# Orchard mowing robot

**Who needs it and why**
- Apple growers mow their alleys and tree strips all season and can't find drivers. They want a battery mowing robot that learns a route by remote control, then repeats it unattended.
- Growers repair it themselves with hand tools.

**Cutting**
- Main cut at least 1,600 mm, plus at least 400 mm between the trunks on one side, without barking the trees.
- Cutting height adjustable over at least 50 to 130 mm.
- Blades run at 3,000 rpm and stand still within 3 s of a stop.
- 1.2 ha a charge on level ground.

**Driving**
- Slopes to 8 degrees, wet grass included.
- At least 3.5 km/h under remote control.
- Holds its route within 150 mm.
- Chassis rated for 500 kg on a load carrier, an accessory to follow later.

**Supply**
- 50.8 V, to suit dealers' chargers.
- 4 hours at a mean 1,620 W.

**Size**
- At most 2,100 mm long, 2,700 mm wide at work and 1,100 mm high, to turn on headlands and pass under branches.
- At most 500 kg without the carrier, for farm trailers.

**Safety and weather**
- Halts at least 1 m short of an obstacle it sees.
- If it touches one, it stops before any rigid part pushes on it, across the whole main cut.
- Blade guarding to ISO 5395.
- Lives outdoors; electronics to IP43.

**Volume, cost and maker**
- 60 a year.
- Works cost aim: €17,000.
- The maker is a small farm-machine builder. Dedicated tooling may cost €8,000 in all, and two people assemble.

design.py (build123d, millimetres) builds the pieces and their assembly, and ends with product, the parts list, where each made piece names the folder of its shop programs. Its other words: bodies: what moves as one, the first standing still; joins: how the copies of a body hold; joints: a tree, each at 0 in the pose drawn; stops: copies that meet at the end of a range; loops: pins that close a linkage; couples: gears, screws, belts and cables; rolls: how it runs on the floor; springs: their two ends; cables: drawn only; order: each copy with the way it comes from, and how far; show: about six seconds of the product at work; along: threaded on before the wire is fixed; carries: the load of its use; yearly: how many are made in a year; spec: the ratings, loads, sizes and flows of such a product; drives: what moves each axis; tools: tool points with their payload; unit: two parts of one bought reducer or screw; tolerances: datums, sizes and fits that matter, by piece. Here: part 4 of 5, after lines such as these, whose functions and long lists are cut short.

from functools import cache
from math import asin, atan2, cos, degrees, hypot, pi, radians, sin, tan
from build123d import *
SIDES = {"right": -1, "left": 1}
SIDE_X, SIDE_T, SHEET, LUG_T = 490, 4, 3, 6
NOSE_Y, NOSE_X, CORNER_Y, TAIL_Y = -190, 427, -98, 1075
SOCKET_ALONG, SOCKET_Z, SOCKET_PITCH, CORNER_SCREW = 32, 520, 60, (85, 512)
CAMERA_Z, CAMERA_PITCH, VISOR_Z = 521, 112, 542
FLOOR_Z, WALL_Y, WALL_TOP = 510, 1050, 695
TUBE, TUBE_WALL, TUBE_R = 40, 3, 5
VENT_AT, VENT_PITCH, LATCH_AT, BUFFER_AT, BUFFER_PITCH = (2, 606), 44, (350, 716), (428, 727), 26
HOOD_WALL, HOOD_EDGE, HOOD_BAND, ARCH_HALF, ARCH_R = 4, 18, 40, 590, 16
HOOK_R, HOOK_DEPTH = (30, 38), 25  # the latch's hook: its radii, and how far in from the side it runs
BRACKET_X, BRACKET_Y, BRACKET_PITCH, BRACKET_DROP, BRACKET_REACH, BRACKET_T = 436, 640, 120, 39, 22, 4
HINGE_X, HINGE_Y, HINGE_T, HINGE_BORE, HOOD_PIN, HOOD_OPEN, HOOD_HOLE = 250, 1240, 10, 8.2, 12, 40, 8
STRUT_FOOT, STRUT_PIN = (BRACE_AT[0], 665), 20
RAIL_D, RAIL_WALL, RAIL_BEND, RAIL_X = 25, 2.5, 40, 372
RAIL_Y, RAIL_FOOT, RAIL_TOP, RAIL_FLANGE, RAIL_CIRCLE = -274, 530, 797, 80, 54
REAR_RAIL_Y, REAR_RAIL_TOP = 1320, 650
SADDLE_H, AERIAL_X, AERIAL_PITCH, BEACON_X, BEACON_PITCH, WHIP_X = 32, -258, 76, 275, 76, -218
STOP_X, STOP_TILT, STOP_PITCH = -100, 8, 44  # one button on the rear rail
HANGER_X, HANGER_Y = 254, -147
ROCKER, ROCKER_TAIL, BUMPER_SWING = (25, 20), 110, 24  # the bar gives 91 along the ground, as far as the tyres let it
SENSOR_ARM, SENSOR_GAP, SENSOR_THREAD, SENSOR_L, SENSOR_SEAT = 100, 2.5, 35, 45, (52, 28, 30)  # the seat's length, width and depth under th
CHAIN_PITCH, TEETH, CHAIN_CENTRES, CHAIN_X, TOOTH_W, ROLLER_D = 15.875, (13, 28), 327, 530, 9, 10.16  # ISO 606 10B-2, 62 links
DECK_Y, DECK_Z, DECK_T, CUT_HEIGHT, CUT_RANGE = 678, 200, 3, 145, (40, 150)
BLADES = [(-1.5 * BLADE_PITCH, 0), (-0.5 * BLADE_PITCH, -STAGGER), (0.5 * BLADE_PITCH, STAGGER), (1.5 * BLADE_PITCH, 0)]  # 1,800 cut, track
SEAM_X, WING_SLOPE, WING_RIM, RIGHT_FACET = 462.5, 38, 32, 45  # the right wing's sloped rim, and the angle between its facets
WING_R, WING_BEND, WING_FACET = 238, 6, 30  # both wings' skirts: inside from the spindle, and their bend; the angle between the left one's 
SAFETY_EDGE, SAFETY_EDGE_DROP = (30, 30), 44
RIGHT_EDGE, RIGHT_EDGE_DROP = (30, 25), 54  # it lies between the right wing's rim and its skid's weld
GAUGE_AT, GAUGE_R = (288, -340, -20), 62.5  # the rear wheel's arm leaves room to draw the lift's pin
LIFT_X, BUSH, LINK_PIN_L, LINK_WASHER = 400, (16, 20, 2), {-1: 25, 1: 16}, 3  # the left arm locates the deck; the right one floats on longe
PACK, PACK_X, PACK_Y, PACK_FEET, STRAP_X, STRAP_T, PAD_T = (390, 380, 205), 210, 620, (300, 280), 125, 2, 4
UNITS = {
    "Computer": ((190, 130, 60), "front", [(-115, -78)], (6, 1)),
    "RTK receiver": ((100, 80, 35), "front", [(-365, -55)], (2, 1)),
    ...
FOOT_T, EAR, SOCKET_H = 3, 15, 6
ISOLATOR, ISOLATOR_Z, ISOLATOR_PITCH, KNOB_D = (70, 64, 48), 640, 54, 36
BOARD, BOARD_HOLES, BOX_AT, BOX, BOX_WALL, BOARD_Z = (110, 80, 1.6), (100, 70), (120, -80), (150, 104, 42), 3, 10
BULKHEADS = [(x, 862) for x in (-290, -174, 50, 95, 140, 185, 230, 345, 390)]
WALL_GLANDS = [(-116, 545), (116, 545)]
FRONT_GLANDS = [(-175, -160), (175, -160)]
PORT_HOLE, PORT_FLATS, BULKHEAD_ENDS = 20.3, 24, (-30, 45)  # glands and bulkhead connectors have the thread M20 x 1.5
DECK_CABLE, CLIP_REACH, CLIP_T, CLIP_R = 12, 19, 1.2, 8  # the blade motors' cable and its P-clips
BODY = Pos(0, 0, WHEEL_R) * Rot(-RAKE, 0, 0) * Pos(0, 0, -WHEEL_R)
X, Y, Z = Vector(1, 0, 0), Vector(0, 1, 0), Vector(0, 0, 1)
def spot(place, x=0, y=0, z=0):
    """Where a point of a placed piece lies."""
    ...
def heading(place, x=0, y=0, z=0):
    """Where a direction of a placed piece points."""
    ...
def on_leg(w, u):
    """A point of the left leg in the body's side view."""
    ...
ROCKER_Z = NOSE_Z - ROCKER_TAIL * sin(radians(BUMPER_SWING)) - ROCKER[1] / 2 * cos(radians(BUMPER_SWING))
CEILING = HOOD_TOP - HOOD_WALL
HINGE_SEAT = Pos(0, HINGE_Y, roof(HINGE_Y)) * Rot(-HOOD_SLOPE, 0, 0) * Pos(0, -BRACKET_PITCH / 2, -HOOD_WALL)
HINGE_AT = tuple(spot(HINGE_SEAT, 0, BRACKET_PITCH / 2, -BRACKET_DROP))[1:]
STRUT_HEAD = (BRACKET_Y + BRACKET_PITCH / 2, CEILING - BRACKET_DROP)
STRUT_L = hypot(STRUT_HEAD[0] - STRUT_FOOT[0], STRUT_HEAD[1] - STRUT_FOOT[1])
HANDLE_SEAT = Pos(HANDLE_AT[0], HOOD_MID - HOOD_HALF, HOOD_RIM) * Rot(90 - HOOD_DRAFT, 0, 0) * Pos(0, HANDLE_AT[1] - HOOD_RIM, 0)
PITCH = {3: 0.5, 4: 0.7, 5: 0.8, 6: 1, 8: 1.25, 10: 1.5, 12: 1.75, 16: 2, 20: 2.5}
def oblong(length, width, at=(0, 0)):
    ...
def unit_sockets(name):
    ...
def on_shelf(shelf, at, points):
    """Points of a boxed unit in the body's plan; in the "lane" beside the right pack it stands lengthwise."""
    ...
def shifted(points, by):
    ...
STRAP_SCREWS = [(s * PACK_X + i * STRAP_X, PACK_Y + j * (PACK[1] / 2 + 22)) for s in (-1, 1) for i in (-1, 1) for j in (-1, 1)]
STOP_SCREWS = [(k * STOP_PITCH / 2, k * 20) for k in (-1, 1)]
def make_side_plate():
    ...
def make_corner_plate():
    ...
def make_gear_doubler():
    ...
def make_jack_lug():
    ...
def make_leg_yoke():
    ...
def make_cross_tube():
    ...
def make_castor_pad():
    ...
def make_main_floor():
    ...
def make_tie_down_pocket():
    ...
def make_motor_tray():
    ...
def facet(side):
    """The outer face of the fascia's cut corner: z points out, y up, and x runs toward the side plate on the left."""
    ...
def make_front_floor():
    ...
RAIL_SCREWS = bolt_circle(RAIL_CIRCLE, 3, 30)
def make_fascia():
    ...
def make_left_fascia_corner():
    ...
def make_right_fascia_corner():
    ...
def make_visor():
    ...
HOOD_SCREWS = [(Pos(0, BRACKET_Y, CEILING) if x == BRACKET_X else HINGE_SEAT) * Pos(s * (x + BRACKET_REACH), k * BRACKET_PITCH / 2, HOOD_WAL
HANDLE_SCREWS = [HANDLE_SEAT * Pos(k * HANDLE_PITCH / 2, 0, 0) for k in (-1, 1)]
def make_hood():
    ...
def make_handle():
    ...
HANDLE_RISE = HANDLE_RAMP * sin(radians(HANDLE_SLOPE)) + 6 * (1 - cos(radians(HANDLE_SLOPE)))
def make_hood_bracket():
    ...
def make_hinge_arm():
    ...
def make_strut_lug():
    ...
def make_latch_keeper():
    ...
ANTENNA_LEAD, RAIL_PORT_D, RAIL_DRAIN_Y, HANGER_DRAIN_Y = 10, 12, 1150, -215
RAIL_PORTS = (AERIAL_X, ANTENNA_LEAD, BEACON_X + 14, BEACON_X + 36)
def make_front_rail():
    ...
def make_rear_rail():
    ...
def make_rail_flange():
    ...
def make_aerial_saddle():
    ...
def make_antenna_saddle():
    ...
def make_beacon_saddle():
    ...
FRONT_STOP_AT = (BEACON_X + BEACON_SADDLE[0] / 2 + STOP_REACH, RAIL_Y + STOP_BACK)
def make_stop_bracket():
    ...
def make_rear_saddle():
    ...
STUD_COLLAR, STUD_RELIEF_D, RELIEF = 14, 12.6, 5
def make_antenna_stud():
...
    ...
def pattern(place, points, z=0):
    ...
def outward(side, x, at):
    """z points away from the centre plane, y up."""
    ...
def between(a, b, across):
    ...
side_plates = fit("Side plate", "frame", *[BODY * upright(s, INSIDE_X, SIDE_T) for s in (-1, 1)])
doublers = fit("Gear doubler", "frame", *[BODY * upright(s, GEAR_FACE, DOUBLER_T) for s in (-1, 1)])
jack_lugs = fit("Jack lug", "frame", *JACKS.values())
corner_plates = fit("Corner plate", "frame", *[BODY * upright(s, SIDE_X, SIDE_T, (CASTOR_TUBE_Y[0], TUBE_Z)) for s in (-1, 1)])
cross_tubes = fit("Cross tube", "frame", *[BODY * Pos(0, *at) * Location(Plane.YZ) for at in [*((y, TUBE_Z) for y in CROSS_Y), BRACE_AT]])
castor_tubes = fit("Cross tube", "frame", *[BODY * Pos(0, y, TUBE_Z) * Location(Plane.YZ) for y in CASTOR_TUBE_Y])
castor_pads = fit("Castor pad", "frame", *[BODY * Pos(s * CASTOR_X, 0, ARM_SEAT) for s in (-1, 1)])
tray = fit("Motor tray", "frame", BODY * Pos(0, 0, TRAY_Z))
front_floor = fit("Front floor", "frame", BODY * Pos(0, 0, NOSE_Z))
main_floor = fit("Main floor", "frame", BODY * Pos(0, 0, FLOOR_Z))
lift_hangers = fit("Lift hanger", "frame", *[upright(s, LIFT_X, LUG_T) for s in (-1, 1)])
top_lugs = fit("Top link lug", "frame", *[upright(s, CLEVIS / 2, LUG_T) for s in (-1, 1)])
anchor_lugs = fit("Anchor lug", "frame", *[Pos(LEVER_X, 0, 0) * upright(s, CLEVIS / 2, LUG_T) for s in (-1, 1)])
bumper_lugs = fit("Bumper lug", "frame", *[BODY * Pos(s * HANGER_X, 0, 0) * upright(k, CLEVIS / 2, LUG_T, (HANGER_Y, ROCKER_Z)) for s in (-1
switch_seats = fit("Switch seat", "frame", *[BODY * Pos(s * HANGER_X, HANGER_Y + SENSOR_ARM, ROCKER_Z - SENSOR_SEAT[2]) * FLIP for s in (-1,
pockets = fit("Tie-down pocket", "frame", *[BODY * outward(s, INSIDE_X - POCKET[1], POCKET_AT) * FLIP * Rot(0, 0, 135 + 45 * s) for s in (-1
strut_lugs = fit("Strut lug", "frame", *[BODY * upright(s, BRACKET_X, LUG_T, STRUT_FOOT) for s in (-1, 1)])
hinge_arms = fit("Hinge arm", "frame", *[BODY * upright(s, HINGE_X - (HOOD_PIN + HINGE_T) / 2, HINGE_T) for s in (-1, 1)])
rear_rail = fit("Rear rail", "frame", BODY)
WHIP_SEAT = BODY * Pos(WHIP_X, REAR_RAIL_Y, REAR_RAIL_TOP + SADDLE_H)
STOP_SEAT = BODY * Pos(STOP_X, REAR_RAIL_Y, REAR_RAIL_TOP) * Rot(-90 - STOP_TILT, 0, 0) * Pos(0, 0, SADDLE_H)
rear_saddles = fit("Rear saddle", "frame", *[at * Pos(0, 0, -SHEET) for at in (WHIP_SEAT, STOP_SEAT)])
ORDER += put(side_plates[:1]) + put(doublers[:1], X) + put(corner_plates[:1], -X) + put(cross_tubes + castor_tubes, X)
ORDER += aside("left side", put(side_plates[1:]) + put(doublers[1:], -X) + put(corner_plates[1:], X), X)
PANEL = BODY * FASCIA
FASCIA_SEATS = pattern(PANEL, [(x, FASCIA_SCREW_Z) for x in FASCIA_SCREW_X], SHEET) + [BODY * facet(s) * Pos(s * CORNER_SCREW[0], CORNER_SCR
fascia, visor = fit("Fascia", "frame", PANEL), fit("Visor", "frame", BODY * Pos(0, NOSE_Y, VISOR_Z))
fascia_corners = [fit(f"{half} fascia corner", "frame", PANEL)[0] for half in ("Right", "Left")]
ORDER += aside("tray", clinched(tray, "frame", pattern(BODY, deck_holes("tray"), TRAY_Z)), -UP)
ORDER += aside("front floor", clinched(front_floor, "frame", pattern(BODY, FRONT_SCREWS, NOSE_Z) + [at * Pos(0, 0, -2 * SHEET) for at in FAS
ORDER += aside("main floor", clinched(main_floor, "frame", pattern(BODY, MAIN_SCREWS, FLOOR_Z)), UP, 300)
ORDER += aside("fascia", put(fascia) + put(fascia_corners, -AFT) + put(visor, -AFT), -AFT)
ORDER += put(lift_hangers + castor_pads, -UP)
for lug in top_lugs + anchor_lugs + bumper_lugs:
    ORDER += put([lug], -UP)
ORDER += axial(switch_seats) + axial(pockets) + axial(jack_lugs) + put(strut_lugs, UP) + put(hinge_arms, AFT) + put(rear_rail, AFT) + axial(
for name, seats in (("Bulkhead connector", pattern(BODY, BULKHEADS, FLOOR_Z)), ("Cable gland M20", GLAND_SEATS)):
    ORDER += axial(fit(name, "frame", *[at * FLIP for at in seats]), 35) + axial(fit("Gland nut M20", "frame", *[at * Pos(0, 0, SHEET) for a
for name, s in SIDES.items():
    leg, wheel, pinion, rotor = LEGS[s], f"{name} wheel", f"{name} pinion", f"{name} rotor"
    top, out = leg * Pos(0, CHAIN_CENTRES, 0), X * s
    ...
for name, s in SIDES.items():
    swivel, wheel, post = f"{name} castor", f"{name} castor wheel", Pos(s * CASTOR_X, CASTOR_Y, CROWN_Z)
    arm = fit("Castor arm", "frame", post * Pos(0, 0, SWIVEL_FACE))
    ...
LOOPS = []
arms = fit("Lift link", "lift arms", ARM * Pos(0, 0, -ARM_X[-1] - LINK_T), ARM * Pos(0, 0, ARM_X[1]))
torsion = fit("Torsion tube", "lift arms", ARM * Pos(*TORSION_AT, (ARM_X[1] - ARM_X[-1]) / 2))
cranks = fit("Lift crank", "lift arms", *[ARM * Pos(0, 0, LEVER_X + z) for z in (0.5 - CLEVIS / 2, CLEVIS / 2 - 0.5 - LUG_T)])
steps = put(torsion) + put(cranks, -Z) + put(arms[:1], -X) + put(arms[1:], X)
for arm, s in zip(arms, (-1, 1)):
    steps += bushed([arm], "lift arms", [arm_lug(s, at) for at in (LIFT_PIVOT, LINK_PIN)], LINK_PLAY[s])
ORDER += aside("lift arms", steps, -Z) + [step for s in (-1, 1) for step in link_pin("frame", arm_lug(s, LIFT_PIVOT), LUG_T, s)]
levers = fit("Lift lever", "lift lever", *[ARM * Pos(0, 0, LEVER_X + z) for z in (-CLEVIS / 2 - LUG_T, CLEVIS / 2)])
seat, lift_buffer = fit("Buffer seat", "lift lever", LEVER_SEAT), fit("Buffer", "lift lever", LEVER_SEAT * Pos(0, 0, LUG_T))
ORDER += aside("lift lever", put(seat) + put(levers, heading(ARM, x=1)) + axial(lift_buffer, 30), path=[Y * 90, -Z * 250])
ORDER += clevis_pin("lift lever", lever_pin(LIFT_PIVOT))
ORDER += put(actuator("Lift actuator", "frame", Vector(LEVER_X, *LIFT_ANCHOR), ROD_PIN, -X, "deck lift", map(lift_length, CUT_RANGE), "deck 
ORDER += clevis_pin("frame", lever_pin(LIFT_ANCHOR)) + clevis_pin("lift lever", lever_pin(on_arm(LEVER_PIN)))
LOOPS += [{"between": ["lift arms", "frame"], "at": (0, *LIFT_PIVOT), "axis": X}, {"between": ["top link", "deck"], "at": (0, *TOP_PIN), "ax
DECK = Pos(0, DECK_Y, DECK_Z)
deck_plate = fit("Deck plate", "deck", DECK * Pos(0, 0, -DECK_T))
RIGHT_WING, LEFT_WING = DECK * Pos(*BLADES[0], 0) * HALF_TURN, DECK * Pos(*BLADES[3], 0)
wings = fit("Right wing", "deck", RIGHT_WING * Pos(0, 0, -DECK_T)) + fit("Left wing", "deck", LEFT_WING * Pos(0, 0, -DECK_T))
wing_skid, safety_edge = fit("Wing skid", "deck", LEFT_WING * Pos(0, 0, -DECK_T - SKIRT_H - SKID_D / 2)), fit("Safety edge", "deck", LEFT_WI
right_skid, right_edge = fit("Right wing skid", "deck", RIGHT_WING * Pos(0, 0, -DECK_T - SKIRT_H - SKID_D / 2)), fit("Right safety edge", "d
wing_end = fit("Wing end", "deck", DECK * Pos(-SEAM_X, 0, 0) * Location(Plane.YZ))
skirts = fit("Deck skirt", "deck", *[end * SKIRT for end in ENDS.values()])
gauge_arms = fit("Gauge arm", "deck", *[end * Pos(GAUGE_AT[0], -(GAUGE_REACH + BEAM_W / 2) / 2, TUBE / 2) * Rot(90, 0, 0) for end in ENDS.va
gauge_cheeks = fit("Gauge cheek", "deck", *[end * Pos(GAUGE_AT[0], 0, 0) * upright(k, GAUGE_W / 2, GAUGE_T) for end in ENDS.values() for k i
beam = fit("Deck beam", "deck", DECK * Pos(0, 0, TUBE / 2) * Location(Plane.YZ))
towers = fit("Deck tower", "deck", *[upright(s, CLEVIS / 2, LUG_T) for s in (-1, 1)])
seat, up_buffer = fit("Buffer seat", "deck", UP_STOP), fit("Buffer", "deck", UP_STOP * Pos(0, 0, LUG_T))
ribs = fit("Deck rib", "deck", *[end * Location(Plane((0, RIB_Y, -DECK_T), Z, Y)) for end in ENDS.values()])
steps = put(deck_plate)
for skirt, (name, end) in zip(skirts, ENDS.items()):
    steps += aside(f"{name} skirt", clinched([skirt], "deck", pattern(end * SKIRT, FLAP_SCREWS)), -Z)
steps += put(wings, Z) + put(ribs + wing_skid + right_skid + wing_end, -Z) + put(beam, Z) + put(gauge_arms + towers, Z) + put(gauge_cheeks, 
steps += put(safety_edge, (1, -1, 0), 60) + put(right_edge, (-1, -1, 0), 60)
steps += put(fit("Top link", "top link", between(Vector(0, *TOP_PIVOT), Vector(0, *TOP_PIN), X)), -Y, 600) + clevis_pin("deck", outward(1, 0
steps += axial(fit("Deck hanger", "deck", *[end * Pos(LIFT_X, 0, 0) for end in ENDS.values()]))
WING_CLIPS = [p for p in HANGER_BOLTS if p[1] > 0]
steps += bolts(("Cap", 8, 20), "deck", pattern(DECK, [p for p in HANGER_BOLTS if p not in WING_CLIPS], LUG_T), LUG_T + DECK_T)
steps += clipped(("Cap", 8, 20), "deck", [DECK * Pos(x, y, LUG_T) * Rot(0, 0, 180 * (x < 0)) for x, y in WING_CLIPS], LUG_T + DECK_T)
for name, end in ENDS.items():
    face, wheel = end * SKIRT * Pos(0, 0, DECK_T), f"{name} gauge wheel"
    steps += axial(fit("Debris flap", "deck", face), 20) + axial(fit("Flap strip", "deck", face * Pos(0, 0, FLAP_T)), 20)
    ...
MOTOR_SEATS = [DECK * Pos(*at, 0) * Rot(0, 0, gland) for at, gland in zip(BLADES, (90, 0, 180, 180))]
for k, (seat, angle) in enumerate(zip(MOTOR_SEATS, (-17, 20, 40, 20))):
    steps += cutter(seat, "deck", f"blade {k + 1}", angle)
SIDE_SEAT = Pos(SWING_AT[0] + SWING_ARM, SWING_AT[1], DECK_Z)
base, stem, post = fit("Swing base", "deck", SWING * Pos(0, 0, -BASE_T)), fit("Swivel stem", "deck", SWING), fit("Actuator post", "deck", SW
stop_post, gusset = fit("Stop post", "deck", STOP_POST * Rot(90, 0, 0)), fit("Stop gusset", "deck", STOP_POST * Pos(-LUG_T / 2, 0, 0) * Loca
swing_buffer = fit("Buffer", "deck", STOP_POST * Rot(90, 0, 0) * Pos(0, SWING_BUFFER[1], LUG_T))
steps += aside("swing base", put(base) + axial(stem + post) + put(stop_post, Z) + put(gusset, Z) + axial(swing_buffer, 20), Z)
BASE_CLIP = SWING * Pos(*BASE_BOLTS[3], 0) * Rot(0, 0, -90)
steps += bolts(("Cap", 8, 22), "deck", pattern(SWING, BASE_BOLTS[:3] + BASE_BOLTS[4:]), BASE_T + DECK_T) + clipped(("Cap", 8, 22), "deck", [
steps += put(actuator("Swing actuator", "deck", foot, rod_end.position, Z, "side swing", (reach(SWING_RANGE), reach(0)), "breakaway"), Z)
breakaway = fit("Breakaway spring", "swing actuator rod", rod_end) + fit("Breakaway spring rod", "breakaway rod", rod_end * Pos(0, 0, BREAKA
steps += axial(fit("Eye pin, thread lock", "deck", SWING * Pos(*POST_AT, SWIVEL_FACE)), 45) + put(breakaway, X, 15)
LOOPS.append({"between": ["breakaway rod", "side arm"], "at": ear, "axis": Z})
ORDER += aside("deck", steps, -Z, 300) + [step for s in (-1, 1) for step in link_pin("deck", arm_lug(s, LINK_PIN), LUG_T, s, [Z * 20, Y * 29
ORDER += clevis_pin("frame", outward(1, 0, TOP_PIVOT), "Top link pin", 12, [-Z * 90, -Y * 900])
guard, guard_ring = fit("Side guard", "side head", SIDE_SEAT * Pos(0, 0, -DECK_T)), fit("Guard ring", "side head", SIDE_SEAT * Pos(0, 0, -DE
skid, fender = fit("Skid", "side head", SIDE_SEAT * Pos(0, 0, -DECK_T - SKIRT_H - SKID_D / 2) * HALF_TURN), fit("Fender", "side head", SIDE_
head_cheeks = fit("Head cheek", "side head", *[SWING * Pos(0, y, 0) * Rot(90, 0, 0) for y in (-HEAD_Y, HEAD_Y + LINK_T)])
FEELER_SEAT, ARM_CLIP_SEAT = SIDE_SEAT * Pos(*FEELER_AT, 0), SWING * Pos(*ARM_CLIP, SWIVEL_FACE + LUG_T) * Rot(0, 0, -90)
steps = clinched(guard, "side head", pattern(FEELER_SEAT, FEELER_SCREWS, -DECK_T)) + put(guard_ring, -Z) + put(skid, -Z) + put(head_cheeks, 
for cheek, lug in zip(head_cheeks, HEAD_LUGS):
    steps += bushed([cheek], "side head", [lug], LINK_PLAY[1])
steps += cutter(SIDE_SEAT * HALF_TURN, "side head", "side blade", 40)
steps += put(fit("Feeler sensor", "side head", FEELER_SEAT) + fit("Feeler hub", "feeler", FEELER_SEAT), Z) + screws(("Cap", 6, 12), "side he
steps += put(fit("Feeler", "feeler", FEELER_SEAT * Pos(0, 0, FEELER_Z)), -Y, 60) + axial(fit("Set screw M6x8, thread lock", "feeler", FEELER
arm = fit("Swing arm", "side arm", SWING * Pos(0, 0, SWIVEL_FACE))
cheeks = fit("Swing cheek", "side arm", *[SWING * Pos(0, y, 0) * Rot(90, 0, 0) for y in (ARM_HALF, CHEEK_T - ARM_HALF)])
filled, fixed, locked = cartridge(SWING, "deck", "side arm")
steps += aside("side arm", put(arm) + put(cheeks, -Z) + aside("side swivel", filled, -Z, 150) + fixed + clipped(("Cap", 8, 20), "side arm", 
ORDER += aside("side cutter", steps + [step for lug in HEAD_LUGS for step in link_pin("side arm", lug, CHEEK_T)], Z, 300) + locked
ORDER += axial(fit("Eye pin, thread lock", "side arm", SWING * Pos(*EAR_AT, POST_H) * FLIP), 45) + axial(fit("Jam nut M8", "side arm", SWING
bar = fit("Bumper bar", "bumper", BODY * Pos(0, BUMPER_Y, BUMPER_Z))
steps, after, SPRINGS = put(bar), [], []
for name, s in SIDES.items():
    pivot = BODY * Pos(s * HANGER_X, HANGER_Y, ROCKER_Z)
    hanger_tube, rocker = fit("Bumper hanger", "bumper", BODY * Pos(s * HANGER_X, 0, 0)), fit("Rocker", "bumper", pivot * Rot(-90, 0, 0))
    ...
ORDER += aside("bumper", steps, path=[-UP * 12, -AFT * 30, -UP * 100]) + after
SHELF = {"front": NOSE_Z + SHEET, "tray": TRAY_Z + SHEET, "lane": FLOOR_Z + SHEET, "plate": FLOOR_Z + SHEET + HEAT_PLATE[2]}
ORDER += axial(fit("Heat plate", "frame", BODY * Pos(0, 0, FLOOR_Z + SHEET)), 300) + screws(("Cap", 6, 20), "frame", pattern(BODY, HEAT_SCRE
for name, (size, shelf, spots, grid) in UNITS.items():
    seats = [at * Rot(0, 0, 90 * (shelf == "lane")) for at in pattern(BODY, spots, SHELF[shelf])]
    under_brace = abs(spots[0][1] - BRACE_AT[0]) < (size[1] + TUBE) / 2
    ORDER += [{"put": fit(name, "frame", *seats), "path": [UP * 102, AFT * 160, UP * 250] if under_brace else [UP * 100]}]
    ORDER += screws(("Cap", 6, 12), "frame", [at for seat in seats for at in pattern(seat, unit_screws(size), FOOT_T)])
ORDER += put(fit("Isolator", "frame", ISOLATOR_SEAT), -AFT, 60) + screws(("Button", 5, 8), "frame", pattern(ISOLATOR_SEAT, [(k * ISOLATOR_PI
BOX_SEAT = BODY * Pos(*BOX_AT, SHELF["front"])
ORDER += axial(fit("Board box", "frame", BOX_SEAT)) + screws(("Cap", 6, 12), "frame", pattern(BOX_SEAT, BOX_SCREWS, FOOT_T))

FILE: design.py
ORDER += axial(fit("Interface board", "frame", BOX_SEAT * Pos(0, 0, BOARD_Z))) + axial(fit("Tapping screw", "frame", *pattern(BOX_SEAT, oblong(*BOARD_HOLES), BOARD_Z + BOARD[2])))
ORDER += axial(fit("Box grommet", "frame", *pattern(BOX_SEAT, BOX_NOTCHES, PORT_Z)), 20)
ORDER += axial(fit("Board lid", "frame", BOX_SEAT * Pos(0, 0, BOX[2]))) + axial(fit("Tapping screw", "frame", *pattern(BOX_SEAT, LID_SCREWS, BOX[2] + 2)))


def aerials(name, seats):
    """Aerials on their saddle, with nuts that slide in under it."""
    rods, nuts = fit(name, "frame", *seats), fit("Aerial nut", "frame", *[at * Pos(0, 0, -SHEET) * FLIP for at in seats])
    return axial(rods) + [{"put": nuts, "path": [-UP * 7.5, AFT * 50]}]


def stop_button(seat):
    box = fit("Stop box", "frame", seat) + fit("Stop button", "frame", seat)
    return put(box, heading(seat, z=1)) + screws(("Cap", 5, 10), "frame", [at * FLIP for at in pattern(seat, STOP_SCREWS, -SHEET)], 150)


# Fittings of the fascia, and the front rail
steps = put(fit("Camera", "frame", PANEL * Pos(0, CAMERA_Z, 0)), AFT, 10)
steps += screws(("Button", 4, 10), "frame", pattern(PANEL, [(k * CAMERA_PITCH / 2, CAMERA_Z) for k in (-1, 1)], SHEET))
SOCKETS = {name: BODY * facet(s) * Pos(s * SOCKET_ALONG, SOCKET_Z, 0) for name, s in (("Charge socket", -1), ("Key switch", 1))}
for name, seat in SOCKETS.items():
    steps += put(fit(name, "frame", seat), heading(seat, z=-1), 15) + screws(("Button", 5, 8), "frame", pattern(seat, [(0, k * SOCKET_PITCH / 2) for k in (-1, 1)]))
grommets = fit("Grommet", "frame", *[at * FLIP for at in pattern(PANEL, [(s * RAIL_X, RAIL_FOOT) for s in (-1, 1)], SHEET)])
for corner, grommet in zip(fascia_corners, grommets):
    join("snap", [corner], [grommet])
ORDER += steps + axial(grommets, 15) + screws(("Button", 6, 10), "frame", FASCIA_SEATS)
rail, rail_flanges = fit("Front rail", "frame", BODY), fit("Rail flange", "frame", *pattern(PANEL, [(s * RAIL_X, RAIL_FOOT) for s in (-1, 1)], SHEET))
AERIAL_SEAT, ANTENNA_SEAT, BEACON_SEAT = (BODY * Pos(x, RAIL_Y, RAIL_TOP + SADDLE_H) for x in (AERIAL_X, 0, BEACON_X))
saddles = [fit(name, "frame", seat * Pos(0, 0, -SHEET))[0] for name, seat in (("Aerial saddle", AERIAL_SEAT), ("Antenna saddle", ANTENNA_SEAT), ("Beacon saddle", BEACON_SEAT))]
FRONT_STOP_SEAT = BODY * Pos(*FRONT_STOP_AT, RAIL_TOP + SADDLE_H)
stud, bracket = fit("Antenna stud", "frame", ANTENNA_SEAT), fit("Stop bracket", "frame", FRONT_STOP_SEAT * Pos(0, 0, -SHEET))
join("weld", rail, rail_flanges + saddles)
join("weld", saddles[1:2], stud)
join("weld", saddles[2:], bracket)
bushes = fit("Cable bush", "frame", *[at * FLIP for at in pattern(BODY, [(x, RAIL_Y) for x in RAIL_PORTS], RAIL_TOP - RAIL_D / 2)])
join("snap", rail, bushes)
steps = put(rail) + put(rail_flanges, AFT) + put(saddles, UP) + axial(stud + bracket) + axial(bushes, 15)
steps += aerials("Aerial", pattern(AERIAL_SEAT, [(k * AERIAL_PITCH / 2, 0) for k in (-1, 1)])) + axial(fit("GNSS antenna", "frame", ANTENNA_SEAT * Pos(0, 0, STUD_COLLAR)))
steps += put(fit("Beacon", "frame", BEACON_SEAT) + fit("Beacon lens", "frame", BEACON_SEAT), UP)
steps += screws(("Cap", 5, 10), "frame", [at * FLIP for at in pattern(BEACON_SEAT, [(0, k * BEACON_PITCH / 2) for k in (-1, 1)], -SHEET)])
ORDER += aside("front rail", steps + stop_button(FRONT_STOP_SEAT), -AFT)
ORDER += bolts(("Button", 8, 20), "frame", [at for s in (-1, 1) for at in pattern(PANEL, shifted(RAIL_SCREWS, (s * RAIL_X, RAIL_FOOT)), SHEET + SIDE_T)], SHEET + SIDE_T)
ORDER += aerials("Whip aerial", [WHIP_SEAT]) + stop_button(STOP_SEAT)

# Fittings of the side plates, and the packs
for name, s in SIDES.items():
    buffer, latch = (BODY * outward(s, SIDE_X, at) for at in (BUFFER_AT, LATCH_AT))
    ORDER += put(fit("Hood buffer", "frame", buffer * Pos(0, 0, -SIDE_T - 20)), UP) + screws(("Button", 6, 16), "frame", pattern(buffer, [(k * BUFFER_PITCH / 2, 0) for k in (-1, 1)]))
    lock = fit("Latch", "frame", latch) + fit("Latch cam" if s < 0 else "Left latch cam", f"{name} latch", latch)
    ORDER += put(lock, X * -s, 40) + axial(fit("Latch bezel", "frame", latch), 20)
    joint(f"{name} latch", "frame", f"{name} latch", spot(latch, z=-8), -X, range=[0, 90], holds_by=lock)
side_seals = fit("Side seal", "frame", *[BODY * Pos(s * (SIDE_X - SIDE_T / 2), 0, 0) for s in (-1, 1)])
rear_seal = fit("Rear seal", "frame", BODY * Pos(0, WALL_Y - SHEET / 2, WALL_TOP) * Rot(0, 0, 90))
for sheet, seal in zip(side_plates + main_floor, side_seals + rear_seal):
    join("clamp", [sheet], [seal])
ORDER += put(side_seals + rear_seal, UP, 30)
PACK_SEATS = [BODY * Pos(s * PACK_X, PACK_Y, FLOOR_Z + SHEET) for s in (-1, 1)]
ORDER += axial(fit("Battery pack", "frame", *PACK_SEATS), 300)
for k, at in enumerate(seat * Pos(i * STRAP_X, 0, STRAP_H) for seat in PACK_SEATS for i in (-1, 1)):
    strap, pad = fit("Pack strap", "frame", at), fit("Strap pad", "frame", at * Pos(0, 0, -PAD_T))
    join("glue", strap, pad)
    ORDER += aside(f"strap {k + 1}", put(strap) + put(pad, -UP), UP, 300)
ORDER += screws(("Button", 6, 10), "frame", pattern(BODY, STRAP_SCREWS, FLOOR_Z + SHEET + STRAP_T))

# Hood
hood = fit("Hood", "hood", BODY)
brackets = fit("Hood bracket", "hood", *[BODY * seat * Pos(s * x, 0, -BRACKET_T) * Rot(0, 0, 90 - 90 * s) for seat, x in ((Pos(0, BRACKET_Y, CEILING), BRACKET_X), (HINGE_SEAT, HINGE_X)) for s in (-1, 1)])
keepers = fit("Latch keeper", "hood", *[BODY * Pos(s * (SIDE_X - HOOK_DEPTH), LATCH_AT[0], CEILING - 2) * Rot(0, 0, 90) for s in (-1, 1)])
join("glue", hood, keepers)
hood_screws = lambda places: on_plastic("hood", [BODY * at for at in places])
nutted = lambda k: clinched(brackets[k:k + 1], "hood", [BODY * at * Pos(0, 0, -HOOD_WALL - BRACKET_T) for at in HOOD_SCREWS[2 * k:2 * k + 2]])
steps = put(hood) + put(keepers, -UP) + aside("right hinge bracket", nutted(2), -UP) + aside("left hinge bracket", nutted(3), -UP) + hood_screws(HOOD_SCREWS[4:])
steps += axial(fit("Handle", "hood", BODY * HANDLE_SEAT * Pos(0, 0, HANDLE_RISE)))
steps += axial(fit("Wide washer M6", "hood", *[BODY * at * Pos(0, 0, -HOOD_WALL) * FLIP for at in HANDLE_SCREWS]), 15)
steps += bolts(("Button", 6, 16), "hood", [BODY * at * Pos(0, 0, 2) for at in HANDLE_SCREWS], HOOD_WALL + 3.6)
ORDER += aside("right strut bracket", nutted(0), UP) + aside("left strut bracket", nutted(1), UP)
hinge_pins = fit("Hood pin", "hood", *[BODY * outward(s, HINGE_X - HOOD_PIN, HINGE_AT) * FLIP for s in (-1, 1)])
hinge_nuts = fit("Jam nut M6", "hood", *[BODY * outward(s, HINGE_X + BRACKET_T, HINGE_AT) for s in (-1, 1)])
# The struts are too weak to lift the shut hood; they hold it open, and end its swing at their full length
joint("hood", "frame", "hood", spot(BODY, 0, *HINGE_AT), -X, range=[0, HOOD_OPEN], after={f"{name} latch": 90 for name in SIDES}, holds_by=["Gas strut-1", "Gas strut rod-1"])
for name, s in SIDES.items():
    foot, head = (spot(BODY, s * (BRACKET_X - STRUT_PIN / 2), *at) for at in (STRUT_FOOT, STRUT_HEAD))
    seat = between(foot, head, X)
    ORDER += put(fit("Gas strut", f"{name} strut", seat * Pos(0, 0, STRUT_L) * FLIP) + fit("Gas strut rod", f"{name} strut rod", seat * FLIP), UP)  # rod down, to keep its seal oiled
    for body, at, t in (("frame", STRUT_FOOT, LUG_T), ("hood", STRUT_HEAD, BRACKET_T)):
        ORDER += axial(fit("Strut pin", body, BODY * outward(s, BRACKET_X - STRUT_PIN, at) * FLIP), 35) + axial(fit("Jam nut M6", body, BODY * outward(s, BRACKET_X + t, at)), 12)
    joint(f"{name} strut rod", "frame", f"{name} strut rod", foot, X)
    joint(f"{name} strut", f"{name} strut rod", f"{name} strut", head, (head - foot).normalized(), "slide")
    LOOPS.append({"between": [f"{name} strut", "hood"], "at": head, "axis": X})
ORDER += aside("hood", steps, path=[-AFT * 17, UP * 60, AFT * 24, UP * 320]) + hood_screws(HOOD_SCREWS[:4])
ORDER += [{"put": [copy], "path": [X * s * out, -UP * 400]} for copies, out in ((hinge_pins, -35), (hinge_nuts, 12)) for copy, s in zip(copies, (-1, 1))]


CABLES = []
RED, BLACK_LEAD, ORANGE, GREY_LEAD = "red rubber", "black rubber", "orange rubber", "grey rubber"


def cable(d, finish, *runs):
    """A run is (body, its frame, corners) and is tied to that body; between two runs the cable hangs free."""
    through = []
    for body, place, corners in runs:
        points = [spot(place, *corner) for corner in corners]
        legs = [b - a for a, b in zip(points, points[1:])]
        through.append([body, points[0], legs[0].normalized()])
        for corner, u, v in zip(points[1:], legs, legs[1:]):
            back = min(4 * d * tan(radians(u.get_angle(v) / 2)), 0.49 * u.length, 0.49 * v.length)
            through += [[body, corner + w.normalized() * back * k, w.normalized()] for w, k in ((u, -1), (v, 1))]
        through.append([body, points[-1], legs[-1].normalized()])
    CABLES.append({"d": d, "finish": finish, "through": through})


def loom(d, finish, *corners):
    cable(d, finish, ("frame", BODY, corners))


def riser(name, socket, z, copy=0):
    """The start of a cable: from a socket of a boxed unit straight up to z."""
    size, shelf, spots, grid = UNITS[name]
    x, y = on_shelf(shelf, spots[copy], unit_sockets(name))[socket]
    return [(x, y, SHELF[shelf] + size[2] + SOCKET_H), (x, y, z)]


def dropper(name, socket, z, copy=0):
    return riser(name, socket, z, copy)[::-1]


def terminal(row, k):
    """The start of a cable: from a plug of the interface board out through the box's front (-1) or rear (+1) wall."""
    plug_y = BOARD[1] / 2 - PLUG_INSET
    return [(BOX_AT[0] + BOX_PORTS[k], BOX_AT[1] + row * y, SHELF["front"] + z) for y, z in ((plug_y, BOARD_Z + 7), (plug_y, PORT_Z), (BOX[1] / 2 + 20, PORT_Z))]


def behind(name, depth):
    return tuple(spot(BODY.inverse() * SOCKETS[name], z=-depth))

def down_the_rail(x, start, port, side, shift, hang=22):
    """From a fitting on the front rail round the back of the tube, in a drip loop up into its port, and inside it to the room behind the fascia."""
    foot, back, low = side * RAIL_X + shift, RAIL_Y + 32, RAIL_TOP - RAIL_D / 2 - hang
    return [*start, (x, back, start[-1][2]), (port + shift, back, low), (port + shift, RAIL_Y, low), (port + shift, RAIL_Y, RAIL_TOP + 7), (foot - side * 24, RAIL_Y + shift, RAIL_TOP - 2),
            (foot, RAIL_Y + shift, RAIL_TOP - 26), (foot, RAIL_Y + shift, RAIL_FOOT + 24), (foot, RAIL_Y + 24, RAIL_FOOT + shift), (foot, NOSE_Y + 50, RAIL_FOOT + shift)]


def forward(socket, lane):
    """From the safety controller under the brace and between the drive motors."""
    return [*riser("Safety controller", socket, 588), (lane, 215, 588), (lane, 30, 588)]


# Battery cables and the 48 V bus
for k, s in enumerate(SIDES.values()):
    for pole, finish in ((-1, RED), (1, BLACK_LEAD)):
        x, stud = s * (PACK_X + 16 * pole), (1020 + 10 * pole, ISOLATOR_Z + 16)
        loom(10, finish, (x, PACK_Y + PACK[1] / 2 + 20, 675), (x, 930, 680), (x - s * 40, *stud), (s * ISOLATOR[0] / 2, *stud))
    end = (dropper("Battery fuse block", 5, 555), [(0, 300, 568), *dropper("Fuse block", 8, 568)])[k]
    loom(14, (RED, BLACK_LEAD)[k], (s * 14, WALL_Y - SHEET - ISOLATOR[2], ISOLATOR_Z - 22), (s * 14, 930, ISOLATOR_Z - 22), (s * 7.3, 850, 555), (s * 7.3, 390, 555), *end)
    loom(12, BLACK_LEAD, *riser("Fuse block", (6, 11)[k], 585), *dropper("Traction controller", (4, 0)[k], 585, k))
    gland = lambda x, u: (s * x, *on_leg(0, CHAIN_CENTRES + u))
    loom(13, ORANGE, *riser("Traction controller", (3, 1)[k], 545, k), (s * 230, 212, 600), (s * 190, 212, 668), gland(182, 135), gland(182, 81))
    loom(6, GREY_LEAD, *riser("Traction controller", 2, 545, k), (s * 255, 205, 600), (s * 230, 205, 660), gland(210, 122), gland(210, 81))
    encoder = MOTOR_END - ENCODER[1] / 2
    loom(6, GREY_LEAD, *riser("Safety controller", 10 + k, 578), (s * encoder, 210, 578), gland(encoder, 85), gland(encoder, ENCODER_SOCKET))
loom(14, RED, *riser("Battery fuse block", 2, 545), *dropper("Contactor", 0, 545))
loom(14, RED, *riser("Contactor", 2, 540), *dropper("Contactor", 0, 540, 1))
loom(14, RED, *riser("Contactor", 2, 540, 1), *dropper("Fuse block", 9, 540))
loom(7, BLACK_LEAD, *riser("Battery fuse block", 1, 565), *dropper("Fuse block", 7, 565))
for k in range(6):
    name, copy = ("Blade controller", k) if k < 5 else ("Actuator driver", 0)
    end = dropper(name, 3 if k < 5 else 5, 650 - 7 * k, copy)
    lane, turn = 420 + 7 * k, 386 - 7 * k
    loom(6, BLACK_LEAD, *riser("Fuse block", k, 570), (40 + 7 * k, 225, 570), (40 + 7 * k, turn, 535), (lane, turn, 535), (lane, 870, 535), (lane, end[0][1], end[0][2]), *end)
loom(12, BLACK_LEAD, *riser("Fuse block", 10, 578), (-25, 225, 578), (-25, 350, 578), (-400, 385, 615), *dropper("Brake chopper", 0, 615))
loom(12, BLACK_LEAD, *riser("Brake chopper", 1, 615), *dropper("Brake resistor", 0, 615))
loom(9, BLACK_LEAD, behind("Charge socket", 32), behind("Charge socket", 70), (-300, -118, 560), (-250, 10, 570), (-95, 25, 570), (-95, 200, 605), *dropper("Battery fuse block", 0, 570))
loom(5, BLACK_LEAD, *riser("Battery fuse block", 4, 590), (-80, 15, 600), (290, -5, 560), (310, -118, 540), behind("Key switch", 60), behind("Key switch", 32))
loom(5, BLACK_LEAD, behind("Key switch", 32), behind("Key switch", 60), (300, -125, 550), (280, -10, 570), *dropper("Converter", 0, 570))

# 12 V, the stop circuit and CAN
loom(5, RED, *riser("Converter", 1, 513), (BOX_AT[0] + BOX_PORTS[1], 25, 513), *terminal(1, 1)[::-1])
loom(5, GREY_LEAD, *terminal(1, 0), (20, -8, 580), *dropper("Computer", 5, 580))
loom(5, BLACK_LEAD, *forward(0, 64), (BOX_AT[0] + BOX_PORTS[2], 20, 540), *terminal(1, 2)[::-1])
loom(4, GREY_LEAD, *terminal(-1, 3), (230, -152, 545), *dropper("Radio receiver", 0, 560))
loom(4, GREY_LEAD, *riser("RTK receiver", 1, 580), *dropper("Computer", 2, 580))
loom(4, GREY_LEAD, (-30, NOSE_Y + SHEET + 26, CAMERA_Z), (-30, -150, CAMERA_Z + 6), (-40, -150, 580), *dropper("Computer", 4, 580))
for k, ((x, y), s) in enumerate(zip(FRONT_GLANDS, (-1, 1))):
    at = (HANGER_Y + SENSOR_ARM, ROCKER_Z - ROCKER[1] / 2 - SENSOR_GAP - SENSOR_L + 5)  # an angled plug
    loom(4, BLACK_LEAD, *riser("Safety controller", 1 + k, 525), *dropper("Contactor", 1, 525, k))
    loom(6, BLACK_LEAD, *forward(3 + k, 76 + 6 * k), (s * 60, -155, 595), (x, y, 570), (x, y, 420), (s * 210, at[0], 420), (s * 215, *at), (s * (HANGER_X - 5), *at))
(whip_x, wall_z), (stop_x, _) = WALL_GLANDS
loom(6, BLACK_LEAD, *riser("Safety controller", 5, 590), (6, 400, 590), (6, 835, 590), (stop_x, 900, 590), (stop_x, 1005, wall_z), (stop_x, 1150, wall_z), (STOP_X + 60, 1290, 520), *(tuple(spot(BODY.inverse() * STOP_SEAT, 0, y, 23)) for y in (110, 28)))
loom(4, GREY_LEAD, *forward(7, 70), (280, 20, 600), *dropper("Radio receiver", 1, 580))
loom(5, GREY_LEAD, *forward(8, 88), *dropper("Computer", 3, 600))
loom(5, GREY_LEAD, *forward(14, 58), *dropper("Tilt sensor", 0, 580))
loom(6, BLACK_LEAD, *riser("Safety controller", 12, 575), (440, 352, 578), (465, 400, 570), (465, 880, 570), (400, 970, 612), *dropper("Actuator driver", 7, 612))
loom(6, GREY_LEAD, *riser("Safety controller", 9, 580), (-150, 325, 580), *dropper("Traction controller", 1, 575, 0))
loom(6, GREY_LEAD, *riser("Traction controller", 0, 594, 0), *dropper("Traction controller", 3, 594, 1))
loom(6, GREY_LEAD, *riser("Traction controller", 4, 570, 1), (440, 360, 570), (465, 400, 560), (465, 880, 560), (400, 960, 600), *dropper("Actuator driver", 3, 600))
loom(6, GREY_LEAD, *riser("Actuator driver", 4, 600), *dropper("Blade controller", 1, 600, 4))
for k in range(4):
    loom(6, GREY_LEAD, *riser("Blade controller", 2, 600, k + 1), *dropper("Blade controller", 1, 600, k))

# Aerials, beacon and the front stop button
SADDLE_TOP = RAIL_TOP + SADDLE_H
for k, s in enumerate((-1, 1)):
    x = AERIAL_X + s * AERIAL_PITCH / 2
    loom(3, BLACK_LEAD, *down_the_rail(x, [(x, RAIL_Y, SADDLE_TOP - 10), (x, RAIL_Y + 6, SADDLE_TOP - 16)], RAIL_PORTS[0], -1, s * 1.6, 36), (-300, -125, 575 + 5 * k), *dropper("Computer", k, 575 + 5 * k))
loom(3, BLACK_LEAD, *down_the_rail(ANTENNA_LEAD, [(ANTENNA_LEAD, RAIL_Y + 40, SADDLE_TOP + 29.8), (ANTENNA_LEAD, RAIL_Y + 40, SADDLE_TOP - 14)], RAIL_PORTS[1], -1, 0, 14), *dropper("RTK receiver", 0, 560))
loom(4, BLACK_LEAD, *down_the_rail(BEACON_X, [(BEACON_X, RAIL_Y, SADDLE_TOP), (BEACON_X, RAIL_Y, SADDLE_TOP - 14)], RAIL_PORTS[2], 1, 0.8, 16), (220, -165, 530), *terminal(-1, 2)[::-1])
from_stop = down_the_rail(RAIL_PORTS[3] + 25, [(*FRONT_STOP_AT, SADDLE_TOP - 7), (*FRONT_STOP_AT, RAIL_TOP - 12)], RAIL_PORTS[3], 1, -0.8, 14)
loom(5, BLACK_LEAD, *from_stop, (300, -100, 590), *forward(6, 52)[::-1])
loom(6, BLACK_LEAD, (WHIP_X, REAR_RAIL_Y + 4, REAR_RAIL_TOP + 20), (WHIP_X, 1375, REAR_RAIL_TOP + 20), (WHIP_X, 1375, 530), (WHIP_X, 1290, 520), (whip_x, 1150, wall_z),
     (whip_x, 1005, wall_z), (whip_x, 890, 590), (-6, 835, 590), (-6, 230, 590), (60, 60, 610), (280, 10, 610), *dropper("Radio receiver", 2, 590))


# Down to the deck. Each lead plugs into a bulkhead connector, is tied forward under the floor, and turns back to the deck in a loop of slack
def under_floor(d, bulkhead, tied, *runs):
    (x, y), outside = BULKHEADS[bulkhead], FLOOR_Z - BULKHEAD_ENDS[1]
    cable(d, BLACK_LEAD, ("frame", BODY, [(x, y, outside), (x, y, outside - 40), *((*at, outside - 40) for at in tied)]), *runs)


def to_deck(d, name, socket, copy, bulkhead, z, tied, *runs, by=()):
    x, y = BULKHEADS[bulkhead]
    loom(d, BLACK_LEAD, *riser(name, socket, z, copy), *((*at, z) for at in by), (x, y, z), (x, y, FLOOR_Z - BULKHEAD_ENDS[0]))
    under_floor(d, bulkhead, tied, *runs)


LEVEL = Pos()
to_gland = lambda seat, run: [tuple(spot(seat, GLAND_AT[0] + along, 0, GLAND_AT[2])) for along in (run, 0)]
in_clip = lambda seat, *along: [tuple(spot(seat, CLIP_REACH, y, CLIP_R)) for y in along]
wing_clip = lambda s: in_clip(DECK * Pos(*WING_CLIPS[s > 0], LUG_T) * Rot(0, 0, 180 * (s < 0)), 112 * s, -100 * s)
WING_LOOP = [(-535, 690, 207), (-600, 750, 207), (-745, 742, 207), (-745, 815, 215)]
to_deck(DECK_CABLE, "Blade controller", 0, 0, 0, 630, [(-290, 760), (-360, 600)], ("deck", LEVEL, [(-368, 750, 325), (-450, 890, 295), *wing_clip(-1), *WING_LOOP, *to_gland(MOTOR_SEATS[0], 83)]))
to_deck(DECK_CABLE, "Blade controller", 0, 1, 1, 630, [(-174, 590)], ("deck", LEVEL, [(-174, 750, 268), (-174, 810, 255), (-90, 810, 255), (-90, 620, 255), *to_gland(MOTOR_SEATS[1], 80)]))
to_deck(DECK_CABLE, "Blade controller", 0, 2, 2, 640, [(50, 590)], ("deck", LEVEL, [(80, 750, 268), *to_gland(MOTOR_SEATS[2], 80)]))
to_deck(DECK_CABLE, "Blade controller", 0, 3, 7, 630, [(345, 590)], ("deck", LEVEL, [(342, 750, 290), (342, 895, 290), (455, 895, 290), *wing_clip(1), *to_gland(MOTOR_SEATS[3], 70)]))
edge_end = spot(LEFT_WING, *facets(WING_R + DECK_T + SAFETY_EDGE[0] / 2, -3, -3)[0], SAFETY_EDGE[1] / 2 - SAFETY_EDGE_DROP)
beside_motor_lead = [(333, 750, 290), (333, 904, 290), (464, 904, 290), *((x + 10, y, z + 4) for x, y, z in wing_clip(1))]
to_edge = [(490, 580, 204), (edge_end.X - 30, 470, 204), (edge_end.X - 30, edge_end.Y, 204), tuple(edge_end - X * 30), tuple(edge_end)]
to_deck(5, "Safety controller", 13, 0, 5, 602, [(185, 905), (336, 905), (336, 590)], ("deck", LEVEL, beside_motor_lead + to_edge), by=[(0, 400), (0, 848), (150, 848)])
# That connector's eight wires serve both edges. The right one's lead comes down beside the left one's, and is tied across the front of the deck
right_edge_end, on_deck = spot(RIGHT_WING, *facets(WING_R + DECK_T + RIGHT_EDGE[0] / 2, 2, 2, RIGHT_FACET)[1], RIGHT_EDGE[1] / 2 - RIGHT_EDGE_DROP), DECK_Z + 4
beside_left_lead = [(327, 750, 290), (327, 910, 290), (464, 910, 296), *((x + 10, y + 6, z + 16) for x, y, z in wing_clip(1))]
over_gauge_arm = [(GAUGE_AT[0] + x, 535, on_deck + z) for x, z in ((180, 0), (75, 0), (40, TUBE), (-40, TUBE), (-75, 0), (-190, 0))]
to_right_edge = [*((x, right_edge_end.Y, on_deck) for x in (-100, -485)), tuple(right_edge_end + X * 40), tuple(right_edge_end)]
under_floor(5, 5, [(185, 899), (330, 899), (330, 590)], ("deck", LEVEL, beside_left_lead + over_gauge_arm + to_right_edge))
over_pivot = lambda z: ("deck", LEVEL, [(x, y, h + z) for x, y, h in [(360, 750, 255), *in_clip(BASE_CLIP, -70, 130), (570, 937, 375), (610, 940, 375)]])
to_deck(DECK_CABLE, "Blade controller", 0, 4, 8, 655, [(390, 780), (362, 590)], over_pivot(0),
        ("side arm", LEVEL, [(700, 940, 375), *in_clip(ARM_CLIP_SEAT, -50, 60)]), ("side head", LEVEL, to_gland(SIDE_SEAT * HALF_TURN, 50)))
to_deck(5, "Actuator driver", 1, 0, 4, 595, [(140, 915), (370, 915), (372, 590)], over_pivot(10),
        ("side arm", LEVEL, [(700, 940, 385), (770, 925, 332), (870, 915, 332)]), ("side head", LEVEL, [(925, 862, 250), (935, 852, 218), tuple(spot(FEELER_SEAT, -17, 17, 18))]))
to_deck(7, "Actuator driver", 0, 0, 6, 608, [(205, 800)], ("lift actuator", PLACE["Lift actuator-1"], [(60, 45, 44), (22, 45, 44)]))
to_deck(8, "Actuator driver", 2, 0, 3, 618, [(95, 680)], ("swing actuator", PLACE["Swing actuator-1"], [(15, 190, 30), (0, 120, 44), (0, 74, 44)]))

STEEL, STRONG = "mild steel S235", "structural steel S355"
WHITE, BLUE, GREY, OLIVE = "#e6e8ee paint", "#089be8 paint", "#85888f paint", "#73704e paint"
ZINC, FLAKE, BLACK_FLAKE = "zinc steel", "zinc flake steel", "black zinc flake paint"
BLACK, RUBBER = "black plastic", "black rubber"
WHEEL, CASTOR = "implement wheel: lugged tyre 18 x 7-8, six ply, for 350 kg at 10 km/h, on a steel rim, 4 x 110", "pneumatic wheel 260 x 100, six ply, for 250 kg, with a hub for 6301 bearings"
GEARBOX = "planetary gearbox 25:1, size 120, 330 N m, 590 N m peak, keyed shaft 32 x 36, tapered roller output bearings for 9.2 kN at mid-shaft"
DRIVE_MOTOR = "BLDC motor 48 V 2 kW 3000 rpm with Hall sensors, a two-channel PL d safety encoder on its own socket, and 10 N m spring brake with hand release"
BLADE_MOTOR, SIDE_MOTOR = (f"sealed BLDC blade motor 48 V {watts} W 3000 rpm with Hall sensors and encoder" for watts in (500, 300))
LIFT_ACTUATOR = "self-locking linear actuator 48 V 4000 N 5 mm/s, stroke 100, with potentiometer and end switches"
SWING_ACTUATOR = "ball screw linear actuator 48 V 1000 N 90 mm/s with brake, stroke 100, rod tapped M8, with potentiometer and end switches"
BREAKAWAY = "gas spring 400 N, damped as it extends, stroke 100, 260 from its M8 stud to its eye"
STRUT, LATCH = "gas spring 100 N, stroke 320, 759 between its eyes", "quarter-turn latch with a detent and a hook cam"
BEACON, STOP = "amber LED beacon 12 V 8 W", "emergency stop button in a box, two normally closed contacts"
FEELER = "sealed angle sensor 5 V with return spring and end stops"


def made(name, material, finish):
    return {"folder": name.lower().replace(" ", "_").replace("-", "_"), "material": material, "finish": finish}


def bought(what, finish=None, material=None, grams=None, threads=None):
    return {word: value for word, value in dict(bought=what, finish=finish, material=material, grams=grams, threads=threads).items() if value}


def tapping(d, mouth, depth, points=((0, 0),), pitch=None, male=False):
    return [{"male": male, "d": d, "pitch": pitch or PITCH[d], "from": [x, y, mouth], "to": [x, y, mouth + depth]} for x, y in points]


def shoulder(d, length):
    thread, tail = SHOULDER[d][:2]
    return bought(f"shoulder screw {d} x {length}, M{thread} thread, form of ISO 7379", FLAKE, "alloy steel 42CrMo4", None, tapping(thread, -length, -tail, male=True))


SOCKET_THREADS = tapping(5, -SHEET, -6, [(0, k * SOCKET_PITCH / 2) for k in (-1, 1)])
CUTTERS = [f"blade {k + 1}" for k in range(len(BLADES))]

if __name__ == "__main__":
    assembly = Compound(children=[
        *[at * make_side_plate() for at in AT["Side plate"]],  # Side plate
        *[at * make_gear_doubler() for at in AT["Gear doubler"]],  # Gear doubler
        *[at * make_jack_lug() for at in AT["Jack lug"]],  # Jack lug
        *[at * make_corner_plate() for at in AT["Corner plate"]],  # Corner plate
        *[at * make_cross_tube() for at in AT["Cross tube"]],  # Cross tube
        *[at * make_castor_pad() for at in AT["Castor pad"]],  # Castor pad
        *[at * make_motor_tray() for at in AT["Motor tray"]],  # Motor tray
        *[at * make_front_floor() for at in AT["Front floor"]],  # Front floor
        *[at * make_main_floor() for at in AT["Main floor"]],  # Main floor
        *[at * make_tie_down_pocket() for at in AT["Tie-down pocket"]],  # Tie-down pocket
        *[at * make_anchor_lug() for at in AT["Anchor lug"]],  # Anchor lug
        *[at * make_top_link_lug() for at in AT["Top link lug"]],  # Top link lug
        *[at * make_bumper_lug() for at in AT["Bumper lug"]],  # Bumper lug
        *[at * make_switch_seat() for at in AT["Switch seat"]],  # Switch seat
        *[at * make_strut_lug() for at in AT["Strut lug"]],  # Strut lug
        *[at * make_hinge_arm() for at in AT["Hinge arm"]],  # Hinge arm
        *[at * make_rear_rail() for at in AT["Rear rail"]],  # Rear rail

        *[at * make_rear_saddle() for at in AT["Rear saddle"]],  # Rear saddle
        *[at * make_axle_pad() for at in AT["Axle pad"]],  # Axle pad
        *[at * make_guard_tab() for at in AT["Guard tab"]],  # Guard tab
        *[at * make_fascia() for at in AT["Fascia"]],  # Fascia
        *[at * make_right_fascia_corner() for at in AT["Right fascia corner"]],  # Right fascia corner
        *[at * make_left_fascia_corner() for at in AT["Left fascia corner"]],  # Left fascia corner
        *[at * make_visor() for at in AT["Visor"]],  # Visor
        *[at * make_front_rail() for at in AT["Front rail"]],  # Front rail
        *[at * make_rail_flange() for at in AT["Rail flange"]],  # Rail flange
        *[at * make_aerial_saddle() for at in AT["Aerial saddle"]],  # Aerial saddle
        *[at * make_antenna_saddle() for at in AT["Antenna saddle"]],  # Antenna saddle
        *[at * make_beacon_saddle() for at in AT["Beacon saddle"]],  # Beacon saddle
        *[at * make_stop_bracket() for at in AT["Stop bracket"]],  # Stop bracket
        *[at * make_antenna_stud() for at in AT["Antenna stud"]],  # Antenna stud
        *[at * make_handle() for at in AT["Handle"]],  # Handle
        *[at * make_leg() for at in AT["Leg"]],  # Leg
        *[at * make_leg_toe() for at in AT["Leg toe"]],  # Leg toe
        *[at * make_right_fork_half() for at in AT["Right fork half"]],  # Right fork half
        *[at * make_left_fork_half() for at in AT["Left fork half"]],  # Left fork half
        *[at * make_castor_arm() for at in AT["Castor arm"]],  # Castor arm
        *[at * make_castor_cheek() for at in AT["Castor cheek"]],  # Castor cheek
        *[at * make_end_washer() for at in AT["End washer"]],  # End washer
        *[at * make_bumper_bar() for at in AT["Bumper bar"]],  # Bumper bar
        *[at * make_bumper_hanger() for at in AT["Bumper hanger"]],  # Bumper hanger
        *[at * make_bumper_sleeve() for at in AT["Bumper sleeve"]],  # Bumper sleeve
        *[at * make_chain_guard() for at in AT["Chain guard"]],  # Chain guard
        *[at * make_hub_shroud() for at in AT["Hub shroud"]],  # Hub shroud
        *[at * make_leg_cap() for at in AT["Leg cap"]],  # Leg cap
        *[at * make_hood() for at in AT["Hood"]],  # Hood
        *[at * make_deck_plate() for at in AT["Deck plate"]],  # Deck plate
        *[at * make_right_wing() for at in AT["Right wing"]],  # Right wing
        *[at * make_left_wing() for at in AT["Left wing"]],  # Left wing
        *[at * make_wing_skid() for at in AT["Wing skid"]],  # Wing skid
        *[at * make_right_wing_skid() for at in AT["Right wing skid"]],  # Right wing skid
        *[at * make_wing_end() for at in AT["Wing end"]],  # Wing end
        *[at * make_deck_rib() for at in AT["Deck rib"]],  # Deck rib
        *[at * make_gauge_arm() for at in AT["Gauge arm"]],  # Gauge arm
        *[at * make_gauge_cheek() for at in AT["Gauge cheek"]],  # Gauge cheek
        *[at * make_deck_skirt() for at in AT["Deck skirt"]],  # Deck skirt
        *[at * make_deck_beam() for at in AT["Deck beam"]],  # Deck beam
        *[at * make_deck_tower() for at in AT["Deck tower"]],  # Deck tower
        *[at * make_buffer_seat() for at in AT["Buffer seat"]],  # Buffer seat
        *[at * make_swing_base() for at in AT["Swing base"]],  # Swing base
        *[at * make_actuator_post() for at in AT["Actuator post"]],  # Actuator post
        *[at * make_stop_post() for at in AT["Stop post"]],  # Stop post
        *[at * make_stop_gusset() for at in AT["Stop gusset"]],  # Stop gusset
        *[at * make_swing_arm() for at in AT["Swing arm"]],  # Swing arm
        *[at * make_swing_cheek() for at in AT["Swing cheek"]],  # Swing cheek
        *[at * make_head_cheek() for at in AT["Head cheek"]],  # Head cheek
        *[at * make_side_guard() for at in AT["Side guard"]],  # Side guard
        *[at * make_guard_ring() for at in AT["Guard ring"]],  # Guard ring
        *[at * make_skid() for at in AT["Skid"]],  # Skid
        *[at * make_lift_hanger() for at in AT["Lift hanger"]],  # Lift hanger
        *[at * make_lift_link() for at in AT["Lift link"]],  # Lift link
        *[at * make_torsion_tube() for at in AT["Torsion tube"]],  # Torsion tube
        *[at * make_lift_crank() for at in AT["Lift crank"]],  # Lift crank
        *[at * make_lift_lever() for at in AT["Lift lever"]],  # Lift lever
        *[at * make_deck_hanger() for at in AT["Deck hanger"]],  # Deck hanger
        *[at * make_pinion_washer() for at in AT["Pinion washer"]],  # Pinion washer
        *[at * make_leg_yoke() for at in AT["Leg yoke"]],  # Leg yoke
        *[at * make_axle_spacer() for at in AT["Axle spacer"]],  # Axle spacer
        *[at * make_inner_spacer() for at in AT["Inner spacer"]],  # Inner spacer
        *[at * make_outer_spacer() for at in AT["Outer spacer"]],  # Outer spacer
        *[at * make_flap_strip() for at in AT["Flap strip"]],  # Flap strip
        *[at * make_feeler() for at in AT["Feeler"]],  # Feeler
        *[at * make_bumper_tab() for at in AT["Bumper tab"]],  # Bumper tab
        *[at * make_rocker() for at in AT["Rocker"]],  # Rocker
        *[at * make_pack_strap() for at in AT["Pack strap"]],  # Pack strap
        *[at * make_hood_bracket() for at in AT["Hood bracket"]],  # Hood bracket
        *[at * make_latch_keeper() for at in AT["Latch keeper"]],  # Latch keeper
        *[at * make_stub_axle() for at in AT["Stub axle"]],  # Stub axle
        *[at * make_hub() for at in AT["Hub"]],  # Hub
        *[at * make_swivel_stem() for at in AT["Swivel stem"]],  # Swivel stem
        *[at * make_swivel_housing() for at in AT["Swivel housing"]],  # Swivel housing
        *[at * make_blade_adapter() for at in AT["Blade adapter"]],  # Blade adapter
        *[at * make_blade() for at in AT["Blade"]],  # Blade
        *[at * make_debris_flap() for at in AT["Debris flap"]],  # Debris flap
        *[at * make_strap_pad() for at in AT["Strap pad"]],  # Strap pad
        *[at * make_bumper_spring() for at in AT["Bumper spring"]],  # Bumper spring
        *[at * make_heat_plate() for at in AT["Heat plate"]],  # Heat plate
        *[at * make_board_box() for at in AT["Board box"]],  # Board box
        *[at * make_board_lid() for at in AT["Board lid"]],  # Board lid
        *[at * make_interface_board() for at in AT["Interface board"]],  # Interface board
        *[at * cap_screw(5, 10) for at in AT["Cap screw M5x10, nylon patch"]],  # Cap screw M5x10, nylon patch
        *[at * cap_screw(6, 12) for at in AT["Cap screw M6x12, thread lock"]],  # Cap screw M6x12, thread lock
        *[at * cap_screw(6, 20) for at in AT["Cap screw M6x20, thread lock"]],  # Cap screw M6x20, thread lock
        *[at * cap_screw(8, 16) for at in AT["Cap screw M8x16, thread lock"]],  # Cap screw M8x16, thread lock
        *[at * cap_screw(8, 20) for at in AT["Cap screw M8x20, thread lock"]],  # Cap screw M8x20, thread lock
        *[at * cap_screw(8, 22) for at in AT["Cap screw M8x22"]],  # Cap screw M8x22
        *[at * cap_screw(8, 25) for at in AT["Cap screw M8x25, thread lock"]],  # Cap screw M8x25, thread lock
        *[at * cap_screw(8, 40) for at in AT["Cap screw M8x40, thread lock"]],  # Cap screw M8x40, thread lock
        *[at * cap_screw(10, 16) for at in AT["Cap screw M10x16, thread lock"]],  # Cap screw M10x16, thread lock
        *[at * cap_screw(10, 20) for at in AT["Cap screw M10x20, thread lock"]],  # Cap screw M10x20, thread lock
        *[at * cap_screw(10, 25) for at in AT["Cap screw M10x25, thread lock"]],  # Cap screw M10x25, thread lock
        *[at * cap_screw(10, 35) for at in AT["Cap screw M10x35, thread lock"]],  # Cap screw M10x35, thread lock
        *[at * cap_screw(10, 45) for at in AT["Cap screw M10x45"]],  # Cap screw M10x45
        *[at * cap_screw(12, 25) for at in AT["Cap screw M12x25, thread lock"]],  # Cap screw M12x25, thread lock
        *[at * cap_screw(12, 35) for at in AT["Cap screw M12x35, thread lock"]],  # Cap screw M12x35, thread lock
        *[at * cap_screw(12, 45) for at in AT["Cap screw M12x45, thread lock"]],  # Cap screw M12x45, thread lock
        *[at * cap_screw(12, 140) for at in AT["Cap screw M12x140"]],  # Cap screw M12x140
        *[at * cap_screw(16, 40) for at in AT["Cap screw M16x40, thread lock"]],  # Cap screw M16x40, thread lock
        *[at * button_screw(4, 10) for at in AT["Button screw M4x10, thread lock"]],  # Button screw M4x10, thread lock
        *[at * button_screw(5, 8) for at in AT["Button screw M5x8, thread lock"]],  # Button screw M5x8, thread lock
        *[at * button_screw(6, 10) for at in AT["Button screw M6x10, thread lock"]],  # Button screw M6x10, thread lock
        *[at * button_screw(6, 16) for at in AT["Button screw M6x16, nylon patch"]],  # Button screw M6x16, nylon patch
        *[at * button_screw(8, 10) for at in AT["Button screw M8x10, thread lock"]],  # Button screw M8x10, thread lock
        *[at * button_screw(8, 20) for at in AT["Button screw M8x20"]],  # Button screw M8x20
        *[at * lock_nut(6) for at in AT["Lock nut M6"]],  # Lock nut M6
        *[at * lock_nut(8) for at in AT["Lock nut M8"]],  # Lock nut M8
        *[at * lock_nut(10) for at in AT["Lock nut M10"]],  # Lock nut M10
        *[at * lock_nut(12) for at in AT["Lock nut M12"]],  # Lock nut M12
        *[at * lock_nut(20) for at in AT["Lock nut M20"]],  # Lock nut M20
        *[at * ring(13, 24, 2.5) for at in AT["Washer M12"]],  # Washer M12
        *[at * ring(17, 30, LINK_WASHER) for at in AT["Washer M16"]],  # Washer M16
        *[at * ring(10.3, 20, 1) for at in AT["Shim"]],  # Shim
        *[at * nut(12, 18, 10.8) for at in AT["Nut M12, thread lock"]],  # Nut M12, thread lock
        *[at * nut(6, 10, 3) for at in AT["Jam nut M6"]],  # Jam nut M6
        *[at * nut(8, 13, 4) for at in AT["Jam nut M8"]],  # Jam nut M8
        *[at * nut(10, 16, 5) for at in AT["Jam nut M10"]],  # Jam nut M10
        *[at * nut(12, 19, 10) for at in AT["Weld nut M12"]],  # Weld nut M12
        *[at * nut(12, 18, 6) for at in AT["Aerial nut"]],  # Aerial nut
        *[at * nut(12, 18, 6) for at in AT["Switch nut"]],  # Switch nut
        *[at * make_clinch_nut() for at in AT["Clinch nut M6"]],  # Clinch nut M6
        *[at * make_cable_gland() for at in AT["Cable gland M20"]],  # Cable gland M20
        *[at * make_bulkhead_connector() for at in AT["Bulkhead connector"]],  # Bulkhead connector
        *[at * nut(20, PORT_FLATS, 5) for at in AT["Gland nut M20"]],  # Gland nut M20
        *[at * make_cable_clip() for at in AT["Cable clip"]],  # Cable clip
        *[at * make_side_seal() for at in AT["Side seal"]],  # Side seal
        *[at * make_rear_seal() for at in AT["Rear seal"]],  # Rear seal
        *[at * make_fender() for at in AT["Fender"]],  # Fender
        *[at * make_safety_edge() for at in AT["Safety edge"]],  # Safety edge
        *[at * make_right_safety_edge() for at in AT["Right safety edge"]],  # Right safety edge
        *[at * ring(6.4, 18, 1.6) for at in AT["Wide washer M6"]],  # Wide washer M6
        *[at * make_cable_bush() for at in AT["Cable bush"]],  # Cable bush
        *[at * make_box_grommet() for at in AT["Box grommet"]],  # Box grommet
        *[at * make_isolator() for at in AT["Isolator"]],  # Isolator
        *[at * ring(21, 37, 3) for at in AT["Washer M20"]],  # Washer M20
        *[at * ring(10.5, 30, 2.5) for at in AT["Wide washer M10"]],  # Wide washer M10
        *[at * set_screw(6, 8) for at in AT["Set screw M6x8, thread lock"]],  # Set screw M6x8, thread lock
        *[at * tapping_screw() for at in AT["Tapping screw"]],  # Tapping screw
